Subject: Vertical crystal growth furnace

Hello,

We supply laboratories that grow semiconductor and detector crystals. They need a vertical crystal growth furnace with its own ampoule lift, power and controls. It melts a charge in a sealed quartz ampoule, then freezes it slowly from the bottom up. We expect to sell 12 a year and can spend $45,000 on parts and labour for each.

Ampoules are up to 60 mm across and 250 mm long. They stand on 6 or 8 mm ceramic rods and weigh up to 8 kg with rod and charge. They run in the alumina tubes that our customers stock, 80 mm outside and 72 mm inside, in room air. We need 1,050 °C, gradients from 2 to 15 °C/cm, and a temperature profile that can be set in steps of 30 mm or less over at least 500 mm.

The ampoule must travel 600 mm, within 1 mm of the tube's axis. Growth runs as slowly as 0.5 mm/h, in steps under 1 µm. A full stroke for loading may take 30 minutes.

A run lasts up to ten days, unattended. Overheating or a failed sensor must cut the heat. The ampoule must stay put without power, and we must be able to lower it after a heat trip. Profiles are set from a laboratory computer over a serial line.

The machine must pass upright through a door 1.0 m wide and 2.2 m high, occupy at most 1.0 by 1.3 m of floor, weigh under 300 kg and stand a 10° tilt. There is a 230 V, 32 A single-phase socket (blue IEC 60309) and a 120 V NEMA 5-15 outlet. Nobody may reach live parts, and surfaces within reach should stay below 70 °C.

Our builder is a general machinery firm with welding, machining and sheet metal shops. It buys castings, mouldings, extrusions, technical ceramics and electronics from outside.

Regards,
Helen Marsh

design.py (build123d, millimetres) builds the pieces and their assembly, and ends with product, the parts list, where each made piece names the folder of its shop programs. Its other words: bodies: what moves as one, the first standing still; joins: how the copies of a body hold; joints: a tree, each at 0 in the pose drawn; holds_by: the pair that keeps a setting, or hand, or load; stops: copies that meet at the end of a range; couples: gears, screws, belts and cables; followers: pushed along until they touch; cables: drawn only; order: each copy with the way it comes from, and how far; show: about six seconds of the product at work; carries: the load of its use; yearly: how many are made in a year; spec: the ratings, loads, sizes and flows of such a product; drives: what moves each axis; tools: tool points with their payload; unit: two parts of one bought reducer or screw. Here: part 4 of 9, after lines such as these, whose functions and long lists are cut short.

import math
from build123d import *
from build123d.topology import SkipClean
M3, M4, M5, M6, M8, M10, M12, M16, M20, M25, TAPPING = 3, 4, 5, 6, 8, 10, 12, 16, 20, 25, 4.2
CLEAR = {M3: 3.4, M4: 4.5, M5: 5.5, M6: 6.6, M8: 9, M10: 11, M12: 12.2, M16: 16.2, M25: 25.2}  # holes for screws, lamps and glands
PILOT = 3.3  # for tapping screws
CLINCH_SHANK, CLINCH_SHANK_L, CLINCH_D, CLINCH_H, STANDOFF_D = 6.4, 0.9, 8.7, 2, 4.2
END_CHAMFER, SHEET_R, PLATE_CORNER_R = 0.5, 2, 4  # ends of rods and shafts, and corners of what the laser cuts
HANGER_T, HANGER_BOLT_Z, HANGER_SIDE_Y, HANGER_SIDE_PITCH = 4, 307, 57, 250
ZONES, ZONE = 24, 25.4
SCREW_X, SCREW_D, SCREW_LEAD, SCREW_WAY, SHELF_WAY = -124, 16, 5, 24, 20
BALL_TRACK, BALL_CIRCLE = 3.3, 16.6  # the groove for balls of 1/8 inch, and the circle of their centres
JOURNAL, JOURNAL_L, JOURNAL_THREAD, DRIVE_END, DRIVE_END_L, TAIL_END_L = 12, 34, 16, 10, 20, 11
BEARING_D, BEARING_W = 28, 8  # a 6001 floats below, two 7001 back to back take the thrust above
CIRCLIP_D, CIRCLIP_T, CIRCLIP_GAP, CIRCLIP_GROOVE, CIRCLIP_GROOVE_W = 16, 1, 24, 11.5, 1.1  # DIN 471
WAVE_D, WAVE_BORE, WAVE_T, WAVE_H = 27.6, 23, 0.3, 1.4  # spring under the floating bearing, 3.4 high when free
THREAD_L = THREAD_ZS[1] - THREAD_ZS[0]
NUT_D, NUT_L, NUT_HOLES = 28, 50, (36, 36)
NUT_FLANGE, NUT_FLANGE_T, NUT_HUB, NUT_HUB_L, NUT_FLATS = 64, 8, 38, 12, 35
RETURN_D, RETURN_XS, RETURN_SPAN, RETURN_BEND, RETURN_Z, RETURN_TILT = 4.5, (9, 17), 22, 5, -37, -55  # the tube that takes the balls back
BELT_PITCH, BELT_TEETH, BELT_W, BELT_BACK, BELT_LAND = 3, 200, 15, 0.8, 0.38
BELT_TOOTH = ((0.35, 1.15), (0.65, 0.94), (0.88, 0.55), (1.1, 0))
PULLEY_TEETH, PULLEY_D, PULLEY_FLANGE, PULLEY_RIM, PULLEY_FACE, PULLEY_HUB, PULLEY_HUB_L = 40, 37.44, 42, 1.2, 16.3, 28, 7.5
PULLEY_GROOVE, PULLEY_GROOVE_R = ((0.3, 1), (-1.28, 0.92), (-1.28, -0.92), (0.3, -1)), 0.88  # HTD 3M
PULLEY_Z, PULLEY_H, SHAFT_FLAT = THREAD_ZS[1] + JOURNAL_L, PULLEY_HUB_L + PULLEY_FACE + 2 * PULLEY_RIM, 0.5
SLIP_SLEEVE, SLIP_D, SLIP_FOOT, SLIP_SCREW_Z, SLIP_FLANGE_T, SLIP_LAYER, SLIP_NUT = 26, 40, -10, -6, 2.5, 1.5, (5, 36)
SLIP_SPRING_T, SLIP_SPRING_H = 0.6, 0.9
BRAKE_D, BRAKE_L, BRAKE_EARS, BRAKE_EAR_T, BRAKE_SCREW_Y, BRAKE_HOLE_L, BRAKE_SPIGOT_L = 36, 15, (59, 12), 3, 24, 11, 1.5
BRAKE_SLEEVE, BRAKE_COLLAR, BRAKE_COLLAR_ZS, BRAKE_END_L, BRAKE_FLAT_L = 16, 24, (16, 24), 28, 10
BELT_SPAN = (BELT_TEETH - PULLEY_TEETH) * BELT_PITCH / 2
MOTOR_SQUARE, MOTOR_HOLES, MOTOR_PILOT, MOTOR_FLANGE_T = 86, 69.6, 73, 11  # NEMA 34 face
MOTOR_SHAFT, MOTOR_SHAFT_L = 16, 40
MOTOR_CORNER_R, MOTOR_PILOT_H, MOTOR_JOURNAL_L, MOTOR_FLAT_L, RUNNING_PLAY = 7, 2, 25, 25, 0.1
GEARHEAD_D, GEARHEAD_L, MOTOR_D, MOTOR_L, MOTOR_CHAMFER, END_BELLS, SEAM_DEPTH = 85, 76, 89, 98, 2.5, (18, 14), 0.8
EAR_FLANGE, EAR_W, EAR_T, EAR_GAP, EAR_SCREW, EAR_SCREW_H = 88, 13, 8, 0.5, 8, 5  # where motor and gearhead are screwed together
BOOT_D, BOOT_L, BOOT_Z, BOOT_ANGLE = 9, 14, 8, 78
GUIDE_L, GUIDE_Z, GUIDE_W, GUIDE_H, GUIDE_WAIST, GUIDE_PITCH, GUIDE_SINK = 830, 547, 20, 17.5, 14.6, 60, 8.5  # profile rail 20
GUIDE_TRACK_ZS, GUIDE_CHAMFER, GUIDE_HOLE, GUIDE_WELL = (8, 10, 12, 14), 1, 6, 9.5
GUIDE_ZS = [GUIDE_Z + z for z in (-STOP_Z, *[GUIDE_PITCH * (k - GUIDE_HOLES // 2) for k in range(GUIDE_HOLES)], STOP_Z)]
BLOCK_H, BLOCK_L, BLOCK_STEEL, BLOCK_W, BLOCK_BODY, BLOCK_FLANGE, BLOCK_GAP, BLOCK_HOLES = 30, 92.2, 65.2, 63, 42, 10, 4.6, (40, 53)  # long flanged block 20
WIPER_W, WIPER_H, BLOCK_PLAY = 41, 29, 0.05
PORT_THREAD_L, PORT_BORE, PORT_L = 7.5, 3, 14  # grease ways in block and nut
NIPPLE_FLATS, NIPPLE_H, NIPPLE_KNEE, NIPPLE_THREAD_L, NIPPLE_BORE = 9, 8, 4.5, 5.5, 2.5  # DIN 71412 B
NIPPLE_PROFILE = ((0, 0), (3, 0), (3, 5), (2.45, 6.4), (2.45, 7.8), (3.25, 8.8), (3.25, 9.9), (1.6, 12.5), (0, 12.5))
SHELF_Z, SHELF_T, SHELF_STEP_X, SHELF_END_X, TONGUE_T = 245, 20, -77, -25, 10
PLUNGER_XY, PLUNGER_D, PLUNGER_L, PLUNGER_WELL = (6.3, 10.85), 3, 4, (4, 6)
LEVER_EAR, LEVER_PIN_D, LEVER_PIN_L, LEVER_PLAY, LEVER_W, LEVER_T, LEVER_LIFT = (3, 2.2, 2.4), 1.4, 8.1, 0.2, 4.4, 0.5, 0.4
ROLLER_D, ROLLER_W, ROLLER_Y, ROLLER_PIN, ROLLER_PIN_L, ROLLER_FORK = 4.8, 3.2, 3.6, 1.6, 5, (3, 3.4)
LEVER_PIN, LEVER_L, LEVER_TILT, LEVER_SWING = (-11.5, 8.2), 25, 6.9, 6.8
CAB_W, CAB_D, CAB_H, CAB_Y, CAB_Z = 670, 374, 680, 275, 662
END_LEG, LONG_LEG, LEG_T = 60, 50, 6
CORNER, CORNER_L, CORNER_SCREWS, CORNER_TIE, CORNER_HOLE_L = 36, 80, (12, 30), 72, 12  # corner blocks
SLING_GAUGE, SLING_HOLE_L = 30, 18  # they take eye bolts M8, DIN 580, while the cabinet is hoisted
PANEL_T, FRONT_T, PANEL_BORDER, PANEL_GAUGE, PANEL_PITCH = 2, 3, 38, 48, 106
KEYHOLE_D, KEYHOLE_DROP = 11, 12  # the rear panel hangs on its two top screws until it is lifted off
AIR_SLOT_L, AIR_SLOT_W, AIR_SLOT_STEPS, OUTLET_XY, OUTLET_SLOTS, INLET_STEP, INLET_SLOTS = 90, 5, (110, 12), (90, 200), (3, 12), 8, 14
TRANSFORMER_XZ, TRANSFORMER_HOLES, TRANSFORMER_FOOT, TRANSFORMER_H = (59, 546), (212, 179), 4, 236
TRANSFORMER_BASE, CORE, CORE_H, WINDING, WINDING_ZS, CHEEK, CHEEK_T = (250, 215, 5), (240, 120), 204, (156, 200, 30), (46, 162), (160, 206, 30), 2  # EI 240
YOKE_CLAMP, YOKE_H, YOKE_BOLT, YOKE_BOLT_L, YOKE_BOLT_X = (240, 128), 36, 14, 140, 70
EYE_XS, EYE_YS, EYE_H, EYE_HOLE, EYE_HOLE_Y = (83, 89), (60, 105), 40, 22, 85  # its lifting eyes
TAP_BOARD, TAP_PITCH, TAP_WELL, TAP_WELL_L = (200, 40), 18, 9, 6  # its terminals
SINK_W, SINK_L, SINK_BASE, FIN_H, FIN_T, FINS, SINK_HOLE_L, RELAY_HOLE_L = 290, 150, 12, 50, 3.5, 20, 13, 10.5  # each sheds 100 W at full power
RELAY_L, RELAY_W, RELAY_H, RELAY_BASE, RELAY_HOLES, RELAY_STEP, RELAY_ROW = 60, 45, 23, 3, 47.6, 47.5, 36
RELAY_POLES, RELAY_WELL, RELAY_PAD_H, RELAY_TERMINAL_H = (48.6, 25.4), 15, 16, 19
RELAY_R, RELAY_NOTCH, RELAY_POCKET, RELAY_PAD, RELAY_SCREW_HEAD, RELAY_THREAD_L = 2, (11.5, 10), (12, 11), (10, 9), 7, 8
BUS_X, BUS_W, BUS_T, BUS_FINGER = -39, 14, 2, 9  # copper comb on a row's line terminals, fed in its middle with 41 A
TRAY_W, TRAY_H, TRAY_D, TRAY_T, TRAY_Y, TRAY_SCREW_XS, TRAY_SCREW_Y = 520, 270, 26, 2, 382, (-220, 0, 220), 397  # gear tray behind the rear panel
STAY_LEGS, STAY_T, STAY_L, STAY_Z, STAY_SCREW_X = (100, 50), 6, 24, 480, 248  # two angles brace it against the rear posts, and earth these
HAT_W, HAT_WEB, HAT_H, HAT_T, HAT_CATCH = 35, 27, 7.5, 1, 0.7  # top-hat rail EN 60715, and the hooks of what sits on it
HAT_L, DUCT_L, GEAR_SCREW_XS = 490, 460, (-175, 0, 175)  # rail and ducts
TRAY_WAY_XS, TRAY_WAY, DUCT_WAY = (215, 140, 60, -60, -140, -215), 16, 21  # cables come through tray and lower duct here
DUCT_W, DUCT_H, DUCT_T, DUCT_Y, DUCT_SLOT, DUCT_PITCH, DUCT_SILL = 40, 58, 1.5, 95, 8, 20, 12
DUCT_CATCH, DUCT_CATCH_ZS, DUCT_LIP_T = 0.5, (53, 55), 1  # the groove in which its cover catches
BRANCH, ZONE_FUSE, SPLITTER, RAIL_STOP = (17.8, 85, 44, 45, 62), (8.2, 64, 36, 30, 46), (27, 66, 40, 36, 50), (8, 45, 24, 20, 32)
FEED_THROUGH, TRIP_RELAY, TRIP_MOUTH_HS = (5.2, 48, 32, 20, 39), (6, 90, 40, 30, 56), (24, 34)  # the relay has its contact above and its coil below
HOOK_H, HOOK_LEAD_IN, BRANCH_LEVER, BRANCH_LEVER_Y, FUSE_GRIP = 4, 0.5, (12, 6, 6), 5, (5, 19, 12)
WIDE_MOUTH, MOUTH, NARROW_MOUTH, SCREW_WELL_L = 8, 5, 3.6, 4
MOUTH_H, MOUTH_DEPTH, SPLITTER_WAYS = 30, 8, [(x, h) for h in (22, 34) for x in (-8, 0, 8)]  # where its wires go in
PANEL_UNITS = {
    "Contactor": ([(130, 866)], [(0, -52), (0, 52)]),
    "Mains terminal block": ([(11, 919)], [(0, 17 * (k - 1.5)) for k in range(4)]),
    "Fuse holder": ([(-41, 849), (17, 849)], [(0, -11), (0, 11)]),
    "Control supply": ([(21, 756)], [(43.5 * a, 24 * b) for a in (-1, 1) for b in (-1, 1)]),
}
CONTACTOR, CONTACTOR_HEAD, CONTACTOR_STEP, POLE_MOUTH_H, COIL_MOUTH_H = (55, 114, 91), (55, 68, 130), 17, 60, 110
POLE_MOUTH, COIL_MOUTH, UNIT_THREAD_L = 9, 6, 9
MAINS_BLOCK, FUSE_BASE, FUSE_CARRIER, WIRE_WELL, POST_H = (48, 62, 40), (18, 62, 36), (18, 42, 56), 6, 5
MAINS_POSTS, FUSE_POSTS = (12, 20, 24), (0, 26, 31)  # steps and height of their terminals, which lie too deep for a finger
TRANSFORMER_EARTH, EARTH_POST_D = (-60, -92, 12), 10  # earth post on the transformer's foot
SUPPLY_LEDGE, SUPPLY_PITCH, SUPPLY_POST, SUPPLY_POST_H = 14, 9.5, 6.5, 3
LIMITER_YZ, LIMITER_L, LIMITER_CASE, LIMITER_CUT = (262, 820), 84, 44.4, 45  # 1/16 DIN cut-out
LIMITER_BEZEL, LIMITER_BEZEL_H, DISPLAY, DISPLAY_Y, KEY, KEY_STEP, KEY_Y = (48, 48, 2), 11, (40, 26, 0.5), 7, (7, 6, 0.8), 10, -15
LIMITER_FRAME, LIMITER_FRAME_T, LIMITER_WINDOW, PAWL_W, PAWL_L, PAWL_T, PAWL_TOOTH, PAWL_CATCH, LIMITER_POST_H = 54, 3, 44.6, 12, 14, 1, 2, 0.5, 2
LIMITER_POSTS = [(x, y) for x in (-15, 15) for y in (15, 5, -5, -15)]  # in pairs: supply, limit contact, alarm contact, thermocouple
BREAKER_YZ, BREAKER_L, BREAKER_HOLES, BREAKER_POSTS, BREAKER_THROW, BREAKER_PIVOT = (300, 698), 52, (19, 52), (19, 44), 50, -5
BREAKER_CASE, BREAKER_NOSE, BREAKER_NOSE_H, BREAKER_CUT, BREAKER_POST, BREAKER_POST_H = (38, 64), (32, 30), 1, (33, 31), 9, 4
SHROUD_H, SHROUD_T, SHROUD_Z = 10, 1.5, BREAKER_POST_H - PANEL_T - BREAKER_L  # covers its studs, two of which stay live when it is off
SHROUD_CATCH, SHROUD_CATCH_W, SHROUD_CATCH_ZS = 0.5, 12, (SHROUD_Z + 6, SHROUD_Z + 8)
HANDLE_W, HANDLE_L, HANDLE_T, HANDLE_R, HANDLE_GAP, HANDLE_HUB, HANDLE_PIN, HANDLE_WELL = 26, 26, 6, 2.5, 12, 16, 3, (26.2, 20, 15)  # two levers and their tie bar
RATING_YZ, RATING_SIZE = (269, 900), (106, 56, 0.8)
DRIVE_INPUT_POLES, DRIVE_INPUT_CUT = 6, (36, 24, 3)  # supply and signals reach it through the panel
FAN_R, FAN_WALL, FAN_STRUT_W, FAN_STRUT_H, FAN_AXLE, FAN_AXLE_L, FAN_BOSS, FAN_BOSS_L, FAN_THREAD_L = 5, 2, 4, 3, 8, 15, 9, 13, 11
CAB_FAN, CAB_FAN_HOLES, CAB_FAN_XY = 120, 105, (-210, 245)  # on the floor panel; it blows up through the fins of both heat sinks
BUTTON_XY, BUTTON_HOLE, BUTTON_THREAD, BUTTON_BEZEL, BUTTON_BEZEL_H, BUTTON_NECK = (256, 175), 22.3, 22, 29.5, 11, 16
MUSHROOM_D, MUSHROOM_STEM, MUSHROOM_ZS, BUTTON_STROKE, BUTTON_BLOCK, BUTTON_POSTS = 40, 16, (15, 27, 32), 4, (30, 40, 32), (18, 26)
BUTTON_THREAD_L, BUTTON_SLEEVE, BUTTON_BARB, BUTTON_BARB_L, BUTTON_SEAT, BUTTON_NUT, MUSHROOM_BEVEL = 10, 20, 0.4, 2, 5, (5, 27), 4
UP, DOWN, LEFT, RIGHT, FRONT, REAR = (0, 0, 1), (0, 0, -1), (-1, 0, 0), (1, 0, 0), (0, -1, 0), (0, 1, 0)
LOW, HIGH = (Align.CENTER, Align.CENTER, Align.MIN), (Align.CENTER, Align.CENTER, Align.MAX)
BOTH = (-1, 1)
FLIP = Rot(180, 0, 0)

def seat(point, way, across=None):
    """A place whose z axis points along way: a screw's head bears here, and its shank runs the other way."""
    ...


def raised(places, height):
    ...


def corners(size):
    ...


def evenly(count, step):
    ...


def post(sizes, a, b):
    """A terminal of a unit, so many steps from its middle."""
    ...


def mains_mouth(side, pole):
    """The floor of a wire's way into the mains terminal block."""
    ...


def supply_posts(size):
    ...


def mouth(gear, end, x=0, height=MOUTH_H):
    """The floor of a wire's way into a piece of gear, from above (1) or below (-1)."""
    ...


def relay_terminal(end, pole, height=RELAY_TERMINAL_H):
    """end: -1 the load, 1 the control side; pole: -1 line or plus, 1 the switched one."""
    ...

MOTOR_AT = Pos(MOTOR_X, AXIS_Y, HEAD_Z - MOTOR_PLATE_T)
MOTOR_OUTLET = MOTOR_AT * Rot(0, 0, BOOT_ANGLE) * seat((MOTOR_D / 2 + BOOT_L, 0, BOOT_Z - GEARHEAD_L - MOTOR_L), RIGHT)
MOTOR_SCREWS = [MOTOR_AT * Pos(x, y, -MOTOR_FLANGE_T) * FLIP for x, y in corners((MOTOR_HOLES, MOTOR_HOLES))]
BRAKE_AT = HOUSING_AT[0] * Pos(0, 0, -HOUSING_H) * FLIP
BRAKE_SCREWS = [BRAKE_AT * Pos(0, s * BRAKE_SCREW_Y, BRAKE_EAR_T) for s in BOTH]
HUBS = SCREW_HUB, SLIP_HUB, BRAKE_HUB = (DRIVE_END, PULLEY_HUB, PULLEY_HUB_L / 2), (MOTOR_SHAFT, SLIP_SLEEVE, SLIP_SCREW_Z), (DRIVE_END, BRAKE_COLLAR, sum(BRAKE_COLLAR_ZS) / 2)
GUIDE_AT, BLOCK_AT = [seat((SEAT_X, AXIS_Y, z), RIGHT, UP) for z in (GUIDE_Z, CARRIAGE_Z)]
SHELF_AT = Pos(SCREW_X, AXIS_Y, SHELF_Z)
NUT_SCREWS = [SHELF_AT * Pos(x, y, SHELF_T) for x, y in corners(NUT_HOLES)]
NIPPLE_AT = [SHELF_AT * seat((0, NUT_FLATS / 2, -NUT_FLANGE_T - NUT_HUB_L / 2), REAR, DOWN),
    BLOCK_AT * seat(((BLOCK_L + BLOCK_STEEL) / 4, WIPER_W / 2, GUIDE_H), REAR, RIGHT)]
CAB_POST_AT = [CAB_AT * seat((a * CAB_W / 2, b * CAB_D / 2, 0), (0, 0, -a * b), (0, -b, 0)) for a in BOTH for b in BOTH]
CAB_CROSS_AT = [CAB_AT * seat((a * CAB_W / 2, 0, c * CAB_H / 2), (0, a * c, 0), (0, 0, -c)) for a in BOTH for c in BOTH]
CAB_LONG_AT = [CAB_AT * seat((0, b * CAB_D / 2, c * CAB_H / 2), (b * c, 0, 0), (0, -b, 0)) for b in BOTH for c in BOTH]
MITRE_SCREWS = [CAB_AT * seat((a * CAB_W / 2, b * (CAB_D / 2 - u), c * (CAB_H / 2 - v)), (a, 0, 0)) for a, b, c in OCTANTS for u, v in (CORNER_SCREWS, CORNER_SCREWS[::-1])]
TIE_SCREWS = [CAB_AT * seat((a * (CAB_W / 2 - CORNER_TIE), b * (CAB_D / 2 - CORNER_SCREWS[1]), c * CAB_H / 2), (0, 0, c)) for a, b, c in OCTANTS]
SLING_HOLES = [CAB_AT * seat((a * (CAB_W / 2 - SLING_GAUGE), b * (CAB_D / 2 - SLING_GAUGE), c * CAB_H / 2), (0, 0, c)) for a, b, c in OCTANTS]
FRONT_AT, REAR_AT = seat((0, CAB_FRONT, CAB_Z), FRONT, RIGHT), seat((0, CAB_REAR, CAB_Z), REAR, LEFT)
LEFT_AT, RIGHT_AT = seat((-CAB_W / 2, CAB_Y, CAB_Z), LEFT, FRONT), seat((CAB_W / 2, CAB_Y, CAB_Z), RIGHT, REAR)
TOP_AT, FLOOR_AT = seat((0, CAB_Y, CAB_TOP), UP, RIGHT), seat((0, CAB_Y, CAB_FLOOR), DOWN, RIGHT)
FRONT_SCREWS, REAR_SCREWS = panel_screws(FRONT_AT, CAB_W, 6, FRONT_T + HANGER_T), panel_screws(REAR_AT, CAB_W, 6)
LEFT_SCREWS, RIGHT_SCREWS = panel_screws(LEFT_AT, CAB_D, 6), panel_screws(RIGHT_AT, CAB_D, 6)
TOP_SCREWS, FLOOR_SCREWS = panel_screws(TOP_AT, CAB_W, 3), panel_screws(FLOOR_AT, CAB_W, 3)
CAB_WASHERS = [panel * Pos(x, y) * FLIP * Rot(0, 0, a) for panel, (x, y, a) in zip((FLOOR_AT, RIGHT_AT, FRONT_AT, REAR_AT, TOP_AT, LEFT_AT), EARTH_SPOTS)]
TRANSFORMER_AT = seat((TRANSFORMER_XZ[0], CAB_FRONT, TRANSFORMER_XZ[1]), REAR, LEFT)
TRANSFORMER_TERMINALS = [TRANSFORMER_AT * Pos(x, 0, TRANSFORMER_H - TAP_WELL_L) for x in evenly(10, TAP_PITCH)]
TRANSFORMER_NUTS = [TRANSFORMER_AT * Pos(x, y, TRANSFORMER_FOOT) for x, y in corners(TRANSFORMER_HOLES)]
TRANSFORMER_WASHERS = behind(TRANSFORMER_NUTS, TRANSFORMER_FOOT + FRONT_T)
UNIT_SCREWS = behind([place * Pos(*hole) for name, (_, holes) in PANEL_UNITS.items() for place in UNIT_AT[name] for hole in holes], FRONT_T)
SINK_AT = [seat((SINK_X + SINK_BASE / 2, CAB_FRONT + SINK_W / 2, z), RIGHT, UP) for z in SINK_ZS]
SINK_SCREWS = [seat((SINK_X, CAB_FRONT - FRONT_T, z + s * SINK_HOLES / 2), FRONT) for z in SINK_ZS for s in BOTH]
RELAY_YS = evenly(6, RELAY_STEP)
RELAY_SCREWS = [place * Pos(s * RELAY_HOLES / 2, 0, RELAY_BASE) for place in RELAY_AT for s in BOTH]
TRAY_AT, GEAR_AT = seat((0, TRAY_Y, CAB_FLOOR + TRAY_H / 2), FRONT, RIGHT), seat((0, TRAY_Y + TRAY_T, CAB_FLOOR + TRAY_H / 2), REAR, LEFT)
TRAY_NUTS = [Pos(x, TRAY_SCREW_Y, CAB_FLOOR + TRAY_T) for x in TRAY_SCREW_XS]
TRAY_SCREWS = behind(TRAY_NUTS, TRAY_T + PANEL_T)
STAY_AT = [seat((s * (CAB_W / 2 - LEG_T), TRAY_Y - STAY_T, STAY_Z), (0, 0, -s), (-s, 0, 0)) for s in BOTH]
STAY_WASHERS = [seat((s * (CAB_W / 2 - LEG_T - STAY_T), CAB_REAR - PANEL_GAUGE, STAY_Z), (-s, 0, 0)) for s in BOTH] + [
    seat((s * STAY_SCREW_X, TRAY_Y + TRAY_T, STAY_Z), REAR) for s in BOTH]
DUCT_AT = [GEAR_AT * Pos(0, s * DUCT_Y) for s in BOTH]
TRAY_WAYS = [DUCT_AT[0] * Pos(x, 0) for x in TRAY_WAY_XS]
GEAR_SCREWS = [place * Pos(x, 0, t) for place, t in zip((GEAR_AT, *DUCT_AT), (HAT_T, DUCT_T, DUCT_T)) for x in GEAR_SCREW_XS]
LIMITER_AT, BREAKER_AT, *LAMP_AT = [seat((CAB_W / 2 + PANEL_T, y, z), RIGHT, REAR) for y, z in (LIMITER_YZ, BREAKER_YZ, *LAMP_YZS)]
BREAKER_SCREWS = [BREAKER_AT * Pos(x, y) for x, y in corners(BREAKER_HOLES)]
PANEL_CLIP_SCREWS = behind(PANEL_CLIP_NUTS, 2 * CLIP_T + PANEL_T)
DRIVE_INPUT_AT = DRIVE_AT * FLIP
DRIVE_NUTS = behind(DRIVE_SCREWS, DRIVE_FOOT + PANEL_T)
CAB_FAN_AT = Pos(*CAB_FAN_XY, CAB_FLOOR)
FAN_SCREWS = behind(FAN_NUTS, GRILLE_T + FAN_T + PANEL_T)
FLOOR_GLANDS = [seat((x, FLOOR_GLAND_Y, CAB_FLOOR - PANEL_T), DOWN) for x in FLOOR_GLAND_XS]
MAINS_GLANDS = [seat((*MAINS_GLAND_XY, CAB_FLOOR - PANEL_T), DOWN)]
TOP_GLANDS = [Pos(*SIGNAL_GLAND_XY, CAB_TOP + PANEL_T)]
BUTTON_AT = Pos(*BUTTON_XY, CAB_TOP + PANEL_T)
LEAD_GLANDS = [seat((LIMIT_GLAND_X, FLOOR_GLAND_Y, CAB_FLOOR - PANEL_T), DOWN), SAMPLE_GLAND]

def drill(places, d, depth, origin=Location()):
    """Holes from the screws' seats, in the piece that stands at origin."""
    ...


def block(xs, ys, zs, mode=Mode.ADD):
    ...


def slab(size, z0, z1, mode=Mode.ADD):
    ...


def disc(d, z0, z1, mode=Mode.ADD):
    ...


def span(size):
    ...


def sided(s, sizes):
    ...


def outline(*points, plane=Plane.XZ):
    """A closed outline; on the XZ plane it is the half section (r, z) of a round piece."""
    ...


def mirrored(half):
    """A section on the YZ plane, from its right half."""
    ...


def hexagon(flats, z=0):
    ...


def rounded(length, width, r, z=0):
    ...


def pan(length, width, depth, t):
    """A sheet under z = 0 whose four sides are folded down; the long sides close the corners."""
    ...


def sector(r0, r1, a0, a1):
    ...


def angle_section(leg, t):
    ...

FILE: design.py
def make_limit_switch_lever():
    with BuildPart() as lever:
        with Locations(Pos(*LEVER_PIN) * Rot(0, 0, LEVER_TILT)):
            Cylinder(LEVER_PIN_D / 2, LEVER_PIN_L)
            block((0, LEVER_L), (LEVER_LIFT, LEVER_LIFT + LEVER_T), span(LEVER_W))
            with Locations(*[(LEVER_L, LEVER_LIFT + ROLLER_FORK[1] / 2, z) for z in span(LEVER_W - LEVER_T)]):
                Box(*ROLLER_FORK, LEVER_T)
            with Locations((LEVER_L, ROLLER_Y)):
                Cylinder(ROLLER_D / 2, ROLLER_W)
                Cylinder(ROLLER_PIN / 2, ROLLER_PIN_L)
        with Locations(seat((*PLUNGER_XY, 0), FRONT)):
            disc(PLUNGER_D, 0, PLUNGER_L)
    return lever.part


def guide_section(play):
    w, n, h = GUIDE_W / 2 + play, GUIDE_WAIST / 2 + play, GUIDE_H + play
    return mirrored([(w, 0), *zip((w, n, n, w), GUIDE_TRACK_ZS), (w, h - GUIDE_CHAMFER), (w - GUIDE_CHAMFER, h)])


def make_guide_rail():
    with BuildPart() as rail:
        extrude(guide_section(0), GUIDE_L / 2, both=True)
        with Locations(*[(z - GUIDE_Z, 0, GUIDE_H) for z in GUIDE_ZS]):
            CounterBoreHole(GUIDE_HOLE / 2, GUIDE_WELL / 2, GUIDE_SINK)
    return rail.part


def grease_port(place, origin):
    drill([place], M6, PORT_THREAD_L, origin)
    drill([place], PORT_BORE, PORT_L, origin)


def make_grease_nipple():
    head = Plane(seat((0, 0, NIPPLE_KNEE), FRONT, (1, 0, -1)))
    with BuildPart() as nipple:
        disc(M6, -NIPPLE_THREAD_L, 0)
        extrude(Rot(0, 0, 30) * hexagon(NIPPLE_FLATS), NIPPLE_H)
        revolve(outline(*NIPPLE_PROFILE, plane=head), Axis(head.origin, head.y_dir))
        disc(NIPPLE_BORE, -NIPPLE_THREAD_L, NIPPLE_KNEE, Mode.SUBTRACT)
    return nipple.part


def make_guide_block():
    with BuildPart() as carriage:
        block(span(BLOCK_STEEL), span(BLOCK_BODY), (BLOCK_GAP, BLOCK_H))
        block(span(BLOCK_STEEL), span(BLOCK_W), (BLOCK_H - BLOCK_FLANGE, BLOCK_H))
        block(span(BLOCK_L), span(WIPER_W), (BLOCK_GAP, WIPER_H))  # end caps and wipers
        extrude(guide_section(BLOCK_PLAY), BLOCK_L / 2, both=True, mode=Mode.SUBTRACT)
        drill([Pos(x, y, BLOCK_H) for x, y in corners(BLOCK_HOLES)], M6, BLOCK_FLANGE)
        grease_port(NIPPLE_AT[1], BLOCK_AT)
    return carriage.part


def make_ball_screw():
    top, bottom = THREAD_L + JOURNAL_L, -TAIL_END_L - BRAKE_END_L
    with BuildPart() as groove:  # one turn
        with BuildSketch(Plane.XZ):
            with Locations((BALL_CIRCLE / 2, 0)):
                Circle(BALL_TRACK / 2)
        sweep(path=Edge.make_helix(SCREW_LEAD, SCREW_LEAD, BALL_CIRCLE / 2), is_frenet=True)
    with BuildPart() as screw:
        disc(SCREW_D, 0, THREAD_L)
        with Locations(*[(0, 0, z) for z in range(SCREW_LEAD, round(THREAD_L) - SCREW_LEAD, SCREW_LEAD)]):
            add(groove.part, mode=Mode.SUBTRACT)
        disc(JOURNAL, -TAIL_END_L, top)
        disc(DRIVE_END, bottom, top + DRIVE_END_L)
        ends = screw.edges().filter_by(GeomType.CIRCLE).sort_by(Axis.Z)
        chamfer([ends[0], ends[-1]], END_CHAMFER)
        for flat in ((top, top + DRIVE_END_L), (bottom, bottom + BRAKE_FLAT_L)):
            block((DRIVE_END / 2 - SHAFT_FLAT, DRIVE_END), span(DRIVE_END), flat, Mode.SUBTRACT)
        with BuildSketch(Plane.XZ):
            with Locations((CIRCLIP_GROOVE / 2, -BEARING_W)):
                Rectangle(JOURNAL, CIRCLIP_GROOVE_W, align=(Align.MIN, Align.MAX))
        revolve(mode=Mode.SUBTRACT)
    return screw.part


def make_ball_nut():
    (root, crown), (first, last) = RETURN_XS, span(RETURN_SPAN)
    with BuildLine(Plane(Pos(0, 0, RETURN_Z) * Rot(-RETURN_TILT, 0, 0))) as way_back:
        FilletPolyline((root, first), (crown, first), (crown, last), (root, last), radius=RETURN_BEND)
    path = way_back.wire()
    with BuildPart() as nut:
        disc(NUT_HUB, -NUT_FLANGE_T - NUT_HUB_L, 0)
        block(span(NUT_HUB), span(NUT_FLATS), (-NUT_L, 0), Mode.INTERSECT)
        disc(NUT_FLANGE, -NUT_FLANGE_T, 0)
        disc(NUT_D, -NUT_L, 0)
        with BuildSketch(Plane(path @ 0, z_dir=path % 0)):
            Circle(RETURN_D / 2)
        sweep(path=path)
        Hole(SCREW_D / 2)
        drill(NUT_SCREWS, M6, SHELF_T + NUT_FLANGE_T, SHELF_AT)
        grease_port(NIPPLE_AT[0], SHELF_AT)
    return nut.part


def make_circlip():
    with BuildPart() as clip:
        extrude(sector(CIRCLIP_GROOVE / 2, CIRCLIP_D / 2, CIRCLIP_GAP / 2, 360 - CIRCLIP_GAP / 2), CIRCLIP_T, dir=UP)
    return clip.part


def make_wave_washer():
    wave, turns = (WAVE_H - WAVE_T) / 2, [math.radians(10 * k) for k in range(36)]
    rims = [Edge.make_spline([(d / 2 * math.cos(a), d / 2 * math.sin(a), wave + wave * math.cos(3 * a)) for a in turns], periodic=True) for d in (WAVE_BORE, WAVE_D)]
    with BuildPart() as washer:
        extrude(Face.make_surface_from_curves(*rims), WAVE_T, dir=UP)
    return washer.part


def set_screw_holes(hub):
    _, d, z = hub
    return [Rot(0, 0, a) * seat((d / 2, 0, z), RIGHT) for a in (0, 90)]


def bore_hub(hub):
    bore, d, _ = hub
    Hole(bore / 2)
    drill(set_screw_holes(hub), M5, d / 2)


def pulley_rim():
    teeth = PULLEY_HUB_L + PULLEY_RIM
    with BuildSketch() as groove:
        Polygon(*PULLEY_GROOVE, align=None)
        fillet(groove.vertices().sort_by(Axis.X)[:2], PULLEY_GROOVE_R)
    with BuildPart() as rim:
        with BuildSketch(Plane.XY.offset(teeth)):
            Circle(PULLEY_D / 2)
            with PolarLocations(PULLEY_D / 2, PULLEY_TEETH):
                add(groove.sketch, mode=Mode.SUBTRACT)
        extrude(amount=PULLEY_FACE)
        disc(PULLEY_FLANGE, PULLEY_HUB_L, teeth)
        disc(PULLEY_FLANGE, teeth + PULLEY_FACE, PULLEY_H)
    return rim.part


def make_screw_pulley():
    with BuildPart() as pulley:
        add(pulley_rim())
        disc(PULLEY_HUB, 0, PULLEY_HUB_L)
        bore_hub(SCREW_HUB)
    return pulley.part


def make_motor_pulley():
    with BuildPart() as pulley:
        add(pulley_rim())
        Hole((SLIP_SLEEVE + RUNNING_PLAY) / 2)
    return pulley.part


def make_slip_hub():
    face = PULLEY_H + SLIP_LAYER
    with BuildPart() as hub:
        disc(SLIP_SLEEVE, SLIP_FOOT, face)
        disc(SLIP_D, face, face + SLIP_FLANGE_T)
        bore_hub(SLIP_HUB)
    return hub.part


def make_slip_washer():
    return make_ring(SLIP_SLEEVE + RUNNING_PLAY, SLIP_D, SLIP_LAYER)


def make_slip_spring():
    inner, outer = (SLIP_SLEEVE + RUNNING_PLAY) / 2, SLIP_D / 2
    with BuildPart() as spring:  # as the nut has pressed it; free, it is 1.5 high
        revolve(outline((inner, 0), (outer, SLIP_SPRING_H - SLIP_SPRING_T), (outer, SLIP_SPRING_H), (inner, SLIP_SPRING_T)))
    return spring.part


def make_drag_brake_case():
    with BuildPart() as case:
        with BuildSketch():
            SlotOverall(*BRAKE_EARS, rotation=90)
        extrude(amount=BRAKE_EAR_T)
        disc(BRAKE_D, 0, BRAKE_L)
        disc(SCREW_WAY - RUNNING_PLAY, -BRAKE_SPIGOT_L, 0)
        Hole((BRAKE_SLEEVE + RUNNING_PLAY) / 2)
        drill(BRAKE_SCREWS, CLEAR[M4], BRAKE_EAR_T, BRAKE_AT)
    return case.part


def make_drag_brake_hub():
    with BuildPart() as hub:
        disc(BRAKE_SLEEVE, 0, BRAKE_COLLAR_ZS[0])
        disc(BRAKE_COLLAR, *BRAKE_COLLAR_ZS)
        bore_hub(BRAKE_HUB)
    return hub.part


def belt_point(s, out):
    """The point s along the belt's pitch line, clockwise from the top of the first pulley, and so far outside it."""
    r, half = PULLEY_TEETH * BELT_PITCH / (2 * math.pi), BELT_TEETH * BELT_PITCH / 2
    second, s = divmod(s % (2 * half), half)
    turn = max(s - BELT_SPAN, 0) / r
    x, y = min(s, BELT_SPAN) + (r + out) * math.sin(turn), (r + out) * math.cos(turn)
    return (BELT_SPAN - x, -y) if second else (x, y)


def make_timing_belt():
    tooth = [(-u, depth) for u, depth in BELT_TOOTH[::-1]] + list(BELT_TOOTH)
    with BuildSketch() as back:
        with Locations((BELT_SPAN / 2, 0)):
            SlotCenterToCenter(BELT_SPAN, PULLEY_TEETH * BELT_PITCH / math.pi + 2 * BELT_BACK)
    inside = Wire.make_polygon([belt_point(k * BELT_PITCH + u, -BELT_LAND - depth) for k in range(BELT_TEETH) for u, depth in tooth])
    with BuildPart() as belt:
        extrude(Face(back.wire(), [inside]), BELT_W, dir=UP)
    return belt.part


def make_gear_motor_case():
    r, end, ears = MOTOR_D / 2, -GEARHEAD_L - MOTOR_L, -GEARHEAD_L - EAR_T
    with BuildPart() as case:
        disc(MOTOR_D, end, ears)
        chamfer(case.edges().sort_by(Axis.Z)[0], MOTOR_CHAMFER)
        for z in (-GEARHEAD_L - END_BELLS[0], end + END_BELLS[1]):
            revolve(outline((r - SEAM_DEPTH, z), (r + SEAM_DEPTH, z - 2 * SEAM_DEPTH), (r + SEAM_DEPTH, z + 2 * SEAM_DEPTH)), mode=Mode.SUBTRACT)
        disc(GEARHEAD_D, ears, 0)
        extrude(rounded(MOTOR_SQUARE, MOTOR_SQUARE, MOTOR_CORNER_R), -MOTOR_FLANGE_T)
        disc(MOTOR_PILOT, 0, MOTOR_PILOT_H)
        for z in (EAR_GAP - GEARHEAD_L, ears):
            with BuildSketch(Plane.XY.offset(z)):
                Circle(EAR_FLANGE / 2)
                for a in (45, 135):
                    SlotCenterToCenter(MOTOR_HOLES * math.sqrt(2), EAR_W, rotation=a)
            extrude(amount=EAR_T)
        with GridLocations(MOTOR_HOLES, MOTOR_HOLES, 2, 2):
            disc(EAR_SCREW, ears - EAR_SCREW_H, ears + 2 * EAR_T)
        with Locations(MOTOR_AT.inverse() * MOTOR_OUTLET):
            disc(BOOT_D, -2 * BOOT_L, 0)
        drill(MOTOR_SCREWS, CLEAR[M5], MOTOR_FLANGE_T, MOTOR_AT)
        disc(MOTOR_SHAFT + RUNNING_PLAY, -MOTOR_JOURNAL_L, MOTOR_PILOT_H, Mode.SUBTRACT)
    return case.part


def make_gear_motor_shaft():
    with BuildPart() as shaft:
        disc(MOTOR_SHAFT, -MOTOR_JOURNAL_L, MOTOR_SHAFT_L)
        chamfer(shaft.edges().sort_by(Axis.Z)[-1], END_CHAMFER)
        block((MOTOR_SHAFT / 2 - SHAFT_FLAT, MOTOR_SHAFT), span(MOTOR_SHAFT), (MOTOR_SHAFT_L - MOTOR_FLAT_L, MOTOR_SHAFT_L), Mode.SUBTRACT)
    return shaft.part


# ---------------------------------------------------------------- power cabinet
def mitred_angle(length):
    extrude(angle_section(END_LEG, LEG_T), length / 2, both=True)
    extrude(outline((0, -length / 2), (END_LEG, END_LEG - length / 2), (END_LEG, length / 2 - END_LEG), (0, length / 2)), END_LEG, both=True, mode=Mode.INTERSECT)


def make_cabinet_post():
    with BuildPart() as angle:
        mitred_angle(CAB_H)
        drill(MITRE_SCREWS, CLEAR[M5], LEG_T, CAB_POST_AT[0])
        drill(FRONT_SCREWS + LEFT_SCREWS, M5, HANGER_T + FRONT_T + LEG_T, CAB_POST_AT[0])
        for origin in CAB_POST_AT[1::2]:  # for a tray stay, whichever end is up; the side panels cover these holes
            drill(STAY_WASHERS[:2], M5, STAY_T + LEG_T, origin)
    return angle.part


def make_cabinet_cross_rail():
    with BuildPart() as rail:
        mitred_angle(CAB_D)
        drill(MITRE_SCREWS, CLEAR[M5], LEG_T, CAB_CROSS_AT[0])
        drill(FLOOR_SCREWS, M5, PANEL_T + LEG_T, CAB_CROSS_AT[0])
        drill(SLING_HOLES, CLEAR[M8], LEG_T, CAB_CROSS_AT[0])
    return rail.part


def make_cabinet_long_rail():
    with BuildPart() as rail:
        extrude(angle_section(LONG_LEG, LEG_T), CAB_W / 2 - END_LEG, both=True)
        drill(TIE_SCREWS, CLEAR[M5], LEG_T, CAB_LONG_AT[0])
    return rail.part


def make_corner_block():
    near, far, sling = [u - LEG_T for u in (*CORNER_SCREWS, SLING_GAUGE)]
    with BuildPart() as corner:
        Box(CORNER, CORNER, CORNER_L, align=Align.MIN)
        drill([seat((near, far, 0), DOWN), seat((far, near, 0), DOWN)], M5, CORNER_HOLE_L)
        drill([seat((far, 0, CORNER_TIE - LEG_T), FRONT), seat((0, far, CORNER_TIE - LEG_T), LEFT)], M5, CORNER_HOLE_L)
        drill([seat((sling, 0, sling), FRONT), seat((0, sling, sling), LEFT)], M8, SLING_HOLE_L)
    return corner.part


def panel(width, height, screws, origin, t=PANEL_T):
    extrude(rounded(width - 2 * PANEL_BORDER, height - 2 * PANEL_BORDER, SHEET_R), t)
    drill(screws, CLEAR[M5], t + HANGER_T, origin)
    drill(CAB_WASHERS, M5, t, origin)


def make_front_panel():
    with BuildPart() as sheet:
        panel(CAB_W, CAB_H, FRONT_SCREWS, FRONT_AT, FRONT_T)
        drill(TRANSFORMER_WASHERS, CLEAR[M10], FRONT_T, FRONT_AT)
        drill(SINK_SCREWS, CLEAR[M5], FRONT_T, FRONT_AT)
        drill(UNIT_SCREWS, CLEAR[M4], FRONT_T, FRONT_AT)
    return sheet.part


def make_rear_panel():
    with BuildPart() as sheet:
        panel(CAB_W, CAB_H, REAR_SCREWS, REAR_AT)
        with BuildSketch():  # keyholes and air outlet
            with Locations(*[(s * (CAB_W / 2 - PANEL_GAUGE), evenly(6, PANEL_PITCH)[-1] - KEYHOLE_DROP) for s in BOTH]):
                Circle(KEYHOLE_D / 2)
                Rectangle(CLEAR[M5], KEYHOLE_DROP, align=(Align.CENTER, Align.MIN))
            with Locations(OUTLET_XY):
                with GridLocations(*AIR_SLOT_STEPS, *OUTLET_SLOTS):
                    SlotOverall(AIR_SLOT_L, AIR_SLOT_W)
        extrude(amount=PANEL_T, mode=Mode.SUBTRACT)
    return sheet.part


def make_drive_panel():
    with BuildPart() as sheet:
        panel(CAB_D, CAB_H, LEFT_SCREWS, LEFT_AT)
        drill(DRIVE_NUTS, CLEAR[M4], PANEL_T, LEFT_AT)
        with BuildSketch(Plane(LEFT_AT.inverse() * DRIVE_INPUT_AT)):
            RectangleRounded(*DRIVE_INPUT_CUT)
        extrude(amount=PANEL_T, mode=Mode.SUBTRACT)
    return sheet.part


def make_switch_panel():
    with BuildPart() as sheet:
        panel(CAB_D, CAB_H, RIGHT_SCREWS, RIGHT_AT)
        for place, size in ((LIMITER_AT, (LIMITER_CUT, LIMITER_CUT)), (BREAKER_AT, BREAKER_CUT)):
            with Locations(RIGHT_AT.inverse() * place):
                Box(*size, PANEL_T, align=HIGH, mode=Mode.SUBTRACT)
        drill(BREAKER_SCREWS, CLEAR[M3], PANEL_T, RIGHT_AT)
        drill(LAMP_AT, CLEAR[M12], PANEL_T, RIGHT_AT)
        drill(PANEL_CLIP_SCREWS, CLEAR[M4], PANEL_T, RIGHT_AT)
    return sheet.part


def make_top_panel():
    with BuildPart() as sheet:
        panel(CAB_W, CAB_D, TOP_SCREWS, TOP_AT)
        drill(TOP_GLANDS, CLEAR[M16], PANEL_T, TOP_AT)
        drill([BUTTON_AT], BUTTON_HOLE, PANEL_T, TOP_AT)
    return sheet.part


def make_floor_panel():
    with BuildPart() as sheet:
        panel(CAB_W, CAB_D, FLOOR_SCREWS, FLOOR_AT)
        drill(FLOOR_GLANDS, CLEAR[M16], PANEL_T, FLOOR_AT)
        drill(MAINS_GLANDS, CLEAR[M25], PANEL_T, FLOOR_AT)
        drill(LEAD_GLANDS[:1], CLEAR[M12], PANEL_T, FLOOR_AT)
        drill(TRAY_SCREWS, CLEAR[M5], PANEL_T, FLOOR_AT)
        drill(FAN_SCREWS, CLEAR[M4], PANEL_T, FLOOR_AT)
        with BuildSketch(Plane(FLOOR_AT.inverse() * CAB_FAN_AT)):  # air inlet
            for y in evenly(INLET_SLOTS, INLET_STEP):
                with Locations((0, y)):
                    SlotOverall(round(2 * math.sqrt((CAB_FAN / 2 - FAN_WALL) ** 2 - y * y)), AIR_SLOT_W)
        extrude(amount=-PANEL_T, mode=Mode.SUBTRACT)
    return sheet.part


def make_rating_plate():
    with BuildPart() as plate:
        extrude(rounded(*RATING_SIZE[:2], SHEET_R), RATING_SIZE[2])
    return plate.part


def make_heat_sink():
    with BuildPart() as sink:
        with BuildSketch(Plane.YZ):
            Rectangle(SINK_W, SINK_BASE, align=(Align.CENTER, Align.MAX))
            with GridLocations((SINK_W - FIN_T) / (FINS - 1), 1, FINS, 1):
                Rectangle(FIN_T, SINK_BASE + FIN_H, align=(Align.CENTER, Align.MAX))
        extrude(amount=SINK_L / 2, both=True)
        drill(RELAY_SCREWS[:ZONES], M4, RELAY_BASE + RELAY_HOLE_L, SINK_AT[0])
        drill(SINK_SCREWS[:2], M5, FRONT_T + SINK_HOLE_L, SINK_AT[0])
    return sink.part


def make_solid_state_relay():
    with BuildPart() as relay:
        extrude(rounded(RELAY_L, RELAY_W, RELAY_R), RELAY_H)
        with GridLocations(RELAY_L - RELAY_NOTCH[0], 1, 2, 1):
            slab(RELAY_NOTCH, RELAY_BASE, RELAY_H, Mode.SUBTRACT)
        with Locations(*corners(RELAY_POLES)):  # load terminals at -x, control terminals at +x
            slab(RELAY_POCKET, RELAY_WELL, RELAY_H, Mode.SUBTRACT)
            slab(RELAY_PAD, RELAY_WELL, RELAY_PAD_H)
        with Locations(*corners(RELAY_POLES)[1:]):
            disc(RELAY_SCREW_HEAD, RELAY_PAD_H, RELAY_TERMINAL_H)
        drill([relay_terminal(-1, -1, RELAY_PAD_H)], M4, RELAY_THREAD_L)
        drill([Pos(s * RELAY_HOLES / 2, 0, RELAY_BASE) for s in BOTH], CLEAR[M4], RELAY_BASE)
    return relay.part


def make_bus_bar():
    x, y = [-size / 2 for size in RELAY_POLES]
    with BuildPart() as bar:
        with BuildSketch():
            with Locations((BUS_X, y)):
                RectangleRounded(BUS_W, 5 * RELAY_STEP + BUS_W, 2)
            with Locations(*[(x, y + step) for step in RELAY_YS]):
                SlotCenterPoint(((BUS_X - x) / 2, 0), (0, 0), BUS_FINGER)
                Circle(CLEAR[M4] / 2, mode=Mode.SUBTRACT)
            with Locations((BUS_X, 0)):
                Circle(CLEAR[M6] / 2, mode=Mode.SUBTRACT)
        extrude(amount=BUS_T)
    return bar.part


def make_gear_tray():
    with BuildPart() as tray:
        pan(TRAY_W, TRAY_H, TRAY_D, TRAY_T)
        drill(TRAY_NUTS, CLINCH_SHANK, TRAY_T, TRAY_AT)
        drill(GEAR_SCREWS, PILOT, 2 * TRAY_T, TRAY_AT)
        drill(TRAY_WAYS, TRAY_WAY, TRAY_T, TRAY_AT)
        drill(STAY_WASHERS[2:], CLEAR[M5], TRAY_T, TRAY_AT)
    return tray.part


def make_tray_stay():
    with BuildPart() as stay:
        block((0, STAY_LEGS[0]), (0, STAY_T), span(STAY_L))
        block((0, STAY_T), (0, STAY_LEGS[1]), span(STAY_L))
        drill(STAY_WASHERS[:2], CLEAR[M5], STAY_T, STAY_AT[0])
        drill(STAY_WASHERS[2:], M5, TRAY_T + STAY_T, STAY_AT[0])
    return stay.part


def make_top_hat_rail():
    half = [(HAT_WEB / 2, 0), (HAT_WEB / 2, HAT_H - HAT_T), (HAT_W / 2, HAT_H - HAT_T), (HAT_W / 2, HAT_H), (HAT_WEB / 2 - HAT_T, HAT_H), (HAT_WEB / 2 - HAT_T, HAT_T)]
    with BuildPart() as rail:
        extrude(mirrored(half), HAT_L / 2, both=True)
        drill(GEAR_SCREWS[:3], CLEAR[M4], HAT_T, GEAR_AT)
    return rail.part


def make_wire_duct():
    w, (low, high) = DUCT_W / 2, DUCT_CATCH_ZS
    half = [(w, 0), (w, low), (w - DUCT_CATCH, low), (w - DUCT_CATCH, high), (w, high), (w - DUCT_CATCH, DUCT_H), (w - DUCT_T, DUCT_H), (w - DUCT_T, DUCT_T)]
    with BuildPart() as duct:
        extrude(mirrored(half), DUCT_L / 2, both=True)
        with Locations((0, 0, DUCT_SILL)):
            with GridLocations(DUCT_PITCH, 1, DUCT_L // DUCT_PITCH, 1):
                Box(DUCT_SLOT, DUCT_W, DUCT_H, align=LOW, mode=Mode.SUBTRACT)
        drill(GEAR_SCREWS[3:6], CLEAR[M4], DUCT_T, DUCT_AT[0])
        drill(raised(TRAY_WAYS, DUCT_T), DUCT_WAY, DUCT_T, DUCT_AT[0])
    return duct.part


def make_duct_cover():
    w, (low, high) = DUCT_W / 2, DUCT_CATCH_ZS
    half = [(w, DUCT_H), (w, high), (w - DUCT_CATCH, high), (w, low), (w + DUCT_LIP_T, low), (w + DUCT_LIP_T, DUCT_H + DUCT_T)]
    with BuildPart() as cover:
        extrude(mirrored(half), DUCT_L / 2, both=True)
    return cover.part


def rail_gear(gear, *ways):
    """A housing that snaps over the rail; each way is a wire's mouth and its diameter, with a screw well in front of it."""
    width, height, shoulder, nose, depth = gear
    block(span(width), span(height), (HAT_H - HOOK_H, HAT_H + shoulder))
    block(span(width), span(nose), (HAT_H, HAT_H + depth))
    hooks = [(HAT_W / 2 + HOOK_LEAD_IN, HAT_H - HOOK_H), (HAT_W / 2 - HAT_CATCH, HAT_H - HAT_T), (HAT_W / 2, HAT_H - HAT_T), (HAT_W / 2, HAT_H)]
    extrude(mirrored(hooks), width, both=True, mode=Mode.SUBTRACT)
    for place, d in ways:
        drill(raised([place], MOUTH_DEPTH), d, MOUTH_DEPTH)
        drill([Pos(place.position.X, place.position.Y, HAT_H + shoulder)], d, SCREW_WELL_L)

def make_branch_breaker():
    with BuildPart() as breaker:
        rail_gear(BRANCH, *[(mouth(BRANCH, end), WIDE_MOUTH) for end in BOTH])
        with Locations((0, BRANCH_LEVER_Y, HAT_H + BRANCH[-1])):
            Box(*BRANCH_LEVER, align=LOW)
    return breaker.part


def make_zone_fuse():
    with BuildPart() as terminal:
        rail_gear(ZONE_FUSE, *[(mouth(ZONE_FUSE, end), MOUTH) for end in BOTH])
        with Locations((0, 0, HAT_H + ZONE_FUSE[-1])):  # its blade fuse
            Box(*FUSE_GRIP, align=LOW)
    return terminal.part


def make_distribution_block():
    with BuildPart() as splitter:
        rail_gear(SPLITTER, (mouth(SPLITTER, 1), WIDE_MOUTH), *[(mouth(SPLITTER, -1, *way), MOUTH) for way in SPLITTER_WAYS])
    return splitter.part


def make_drive_terminal():
    with BuildPart() as terminal:
        rail_gear(FEED_THROUGH, *[(mouth(FEED_THROUGH, end), NARROW_MOUTH) for end in BOTH])
    return terminal.part


def make_trip_relay():
    with BuildPart() as relay:
        rail_gear(TRIP_RELAY, *[(mouth(TRIP_RELAY, end, 0, height), NARROW_MOUTH) for end in BOTH for height in TRIP_MOUTH_HS])
    return relay.part


def make_rail_stop():
    with BuildPart() as stop:
        rail_gear(RAIL_STOP)
    return stop.part


def make_transformer():
    (low, high), middle = WINDING_ZS, sum(WINDING_ZS) / 2
    with BuildPart() as transformer:
        extrude(rounded(*TRANSFORMER_BASE), TRANSFORMER_FOOT)
        slab(CORE, TRANSFORMER_FOOT, CORE_H)
        extrude(rounded(*WINDING, low), high - low)
        for z in (low - CHEEK_T, high):
            extrude(rounded(*CHEEK, z), CHEEK_T)
        for z in (TRANSFORMER_FOOT, CORE_H - YOKE_H):
            slab(YOKE_CLAMP, z, z + YOKE_H)
            with Locations(*[seat((s * YOKE_BOLT_X, 0, z + YOKE_H / 2), REAR) for s in BOTH]):
                Cylinder(YOKE_BOLT / 2, YOKE_BOLT_L)
        for s in BOTH:
            block(sided(s, EYE_XS), EYE_YS, (middle - EYE_H / 2, middle + EYE_H / 2))
        drill([seat((EYE_XS[1], EYE_HOLE_Y, middle), RIGHT), seat((-EYE_XS[0], EYE_HOLE_Y, middle), RIGHT)], EYE_HOLE, EYE_XS[1] - EYE_XS[0])
        slab(TAP_BOARD, CORE_H, TRANSFORMER_H)
        with Locations(TRANSFORMER_EARTH[:2]):
            disc(EARTH_POST_D, TRANSFORMER_FOOT, TRANSFORMER_EARTH[2])
        drill(raised(TRANSFORMER_TERMINALS, TAP_WELL_L), TAP_WELL, TAP_WELL_L, TRANSFORMER_AT)
        drill(TRANSFORMER_NUTS, CLEAR[M10], TRANSFORMER_FOOT, TRANSFORMER_AT)
    return transformer.part


def tapped_base(holes, d=M4):
    drill([Pos(*hole) * FLIP for hole in holes], d, UNIT_THREAD_L)


def make_contactor():
    with BuildPart() as contactor:  # its head has the coil's terminals below, and those of the auxiliary contact above
        for size, height, d, poles in ((CONTACTOR, POLE_MOUTH_H, POLE_MOUTH, (-1, 0, 1)), (CONTACTOR_HEAD, COIL_MOUTH_H, COIL_MOUTH, BOTH)):
            Box(*size, align=LOW)
            ways = [mouth(size, end, CONTACTOR_STEP * pole, height) for pole in poles for end in BOTH]
            drill(raised(ways, MOUTH_DEPTH), d, MOUTH_DEPTH)
            drill([Pos(place.position.X, place.position.Y, size[2]) for place in ways], d, SCREW_WELL_L)
        tapped_base(PANEL_UNITS["Contactor"][1])
    return contactor.part


def make_mains_terminal_block():
    ways, depth = [mains_mouth(side, pole) for side in BOTH for pole in (-1, 0, 1)], MAINS_BLOCK[0] / 2 - MAINS_POSTS[0]
    with BuildPart() as terminal:
        Box(*MAINS_BLOCK, align=LOW)
        drill(raised(ways, depth), WIDE_MOUTH, depth)
        drill([Pos(place.position.X, place.position.Y, MAINS_BLOCK[2]) for place in ways], WIRE_WELL, MOUTH_DEPTH)
        tapped_base(PANEL_UNITS["Mains terminal block"][1])
    return terminal.part


def make_fuse_holder():
    with BuildPart() as holder:
        Box(*FUSE_BASE, align=LOW)
        Box(*FUSE_CARRIER, align=LOW)
        drill(raised([post(FUSE_POSTS, 0, b) for b in BOTH], POST_H), WIRE_WELL, POST_H)
        tapped_base(PANEL_UNITS["Fuse holder"][1])
    return holder.part


def make_supply(size, holes, d):
    length, width, height, _ = size
    with BuildPart() as supply:
        Box(length, width, height, align=LOW)
        block((length / 2 - SUPPLY_LEDGE, length / 2), span(width), (height / 2, height), Mode.SUBTRACT)
        with Locations(*supply_posts(size)):
            disc(SUPPLY_POST, -SUPPLY_POST_H, 0)
        tapped_base(holes, d)
    return supply.part


def ratchet(mode):
    """The tooth by which the mounting clamp catches on the controller's case."""
    for s in BOTH:
        block(span(PAWL_W), sided(s, (LIMITER_CASE / 2 - PAWL_CATCH, LIMITER_CUT / 2)), (-PANEL_T - PAWL_L, PAWL_TOOTH - PANEL_T - PAWL_L), mode)


def make_limit_controller_case():
    with BuildPart() as case:
        extrude(rounded(*LIMITER_BEZEL), LIMITER_BEZEL_H)
        with Locations((0, DISPLAY_Y, LIMITER_BEZEL_H)):
            Box(*DISPLAY, align=HIGH, mode=Mode.SUBTRACT)
        with Locations(*[(x, KEY_Y, LIMITER_BEZEL_H) for x in evenly(4, KEY_STEP)]):
            Box(*KEY, align=LOW)
        slab((LIMITER_CASE, LIMITER_CASE), LIMITER_POST_H - LIMITER_L, 0)
        with Locations(*LIMITER_POSTS):
            disc(WIRE_WELL, -LIMITER_L, LIMITER_POST_H - LIMITER_L)
        ratchet(Mode.SUBTRACT)
    return case.part


def make_limit_controller_clamp():
    with BuildPart() as clamp:
        slab((LIMITER_FRAME, LIMITER_FRAME), -PANEL_T - LIMITER_FRAME_T, -PANEL_T)
        slab((PAWL_W, LIMITER_CUT + 2 * PAWL_T), -PANEL_T - PAWL_L, -PANEL_T)
        slab((LIMITER_WINDOW, LIMITER_WINDOW), -PANEL_T - PAWL_L, -PANEL_T, Mode.SUBTRACT)
        ratchet(Mode.ADD)
    return clamp.part


def shroud_catches(mode):
    side, (foot, tip) = BREAKER_CASE[0] / 2, SHROUD_CATCH_ZS
    for s in BOTH:
        extrude(outline((s * side, foot), (s * (side - SHROUD_CATCH), foot), (s * side, tip)), SHROUD_CATCH_W / 2, both=True, mode=mode)


def make_breaker_case():
    back = -PANEL_T - BREAKER_L
    with BuildPart() as case:
        slab(BREAKER_CASE, SHROUD_Z, -PANEL_T)
        with Locations(*corners(BREAKER_POSTS)):
            disc(BREAKER_POST, back, back / 2)
        slab(BREAKER_NOSE, -PANEL_T, BREAKER_NOSE_H)
        with Locations((0, 0, BREAKER_NOSE_H)):
            Box(*HANDLE_WELL, align=HIGH, mode=Mode.SUBTRACT)
        drill([seat((BREAKER_NOSE[0] / 2, 0, BREAKER_PIVOT), RIGHT)], HANDLE_PIN + RUNNING_PLAY, BREAKER_NOSE[0])
        drill(BREAKER_SCREWS, M3, PANEL_T + UNIT_THREAD_L, BREAKER_AT)
        shroud_catches(Mode.SUBTRACT)
    return case.part


def make_breaker_shroud():
    back, rim = SHROUD_Z - SHROUD_H, SHROUD_CATCH_ZS[1]
    with BuildPart() as shroud:
        slab([size + 2 * SHROUD_T for size in BREAKER_CASE], back, rim)
        slab(BREAKER_CASE, back + SHROUD_T, rim, Mode.SUBTRACT)
        shroud_catches(Mode.ADD)
        drill([Pos(x, y, SHROUD_Z) for x, y in corners(BREAKER_POSTS)], WIRE_WELL, SHROUD_H)
    return shroud.part


def make_breaker_handle():
    with BuildPart() as handle:
        Box(HANDLE_W, HANDLE_T, HANDLE_L, align=LOW)
        fillet(handle.edges().filter_by(Axis.X).group_by(Axis.Z)[-1], HANDLE_R)
        Box(HANDLE_GAP, HANDLE_T, HANDLE_L - HANDLE_T, align=LOW, mode=Mode.SUBTRACT)
        Cylinder(HANDLE_HUB / 2, HANDLE_W, rotation=(0, 90, 0))
        Cylinder(HANDLE_PIN / 2, BREAKER_NOSE[0] - 2 * RUNNING_PLAY, rotation=(0, 90, 0))
    return handle.part


def make_stop_button_housing():
    r, barb = BUTTON_SLEEVE / 2, BUTTON_BARB_L - BUTTON_NECK
    with BuildPart() as housing:
        disc(BUTTON_BEZEL, 0, BUTTON_BEZEL_H)
        chamfer(housing.edges().sort_by(Axis.Z)[-1], 2 * END_CHAMFER)
        disc(BUTTON_THREAD, -BUTTON_THREAD_L, 0)
        revolve(outline((0, 0), (r, 0), (r, barb), (r + BUTTON_BARB, barb), (r, -BUTTON_NECK), (0, -BUTTON_NECK)))  # the contact block snaps over this barb
        Hole(MUSHROOM_STEM / 2 + 0.1)
    return housing.part


def make_stop_button_mushroom():
    under, rim, top = MUSHROOM_ZS
    with BuildPart() as mushroom:
        with BuildSketch(Plane.XZ):
            with BuildLine():
                Polyline((0, top), (0, under), (MUSHROOM_D / 2 - MUSHROOM_BEVEL, under), (MUSHROOM_D / 2, under + MUSHROOM_BEVEL), (MUSHROOM_D / 2, rim))
                TangentArc((0, top), (MUSHROOM_D / 2, rim), tangent=(1, 0))
            make_face()
        revolve()
        disc(MUSHROOM_STEM, BUTTON_STROKE - BUTTON_NECK, under)
    return mushroom.part
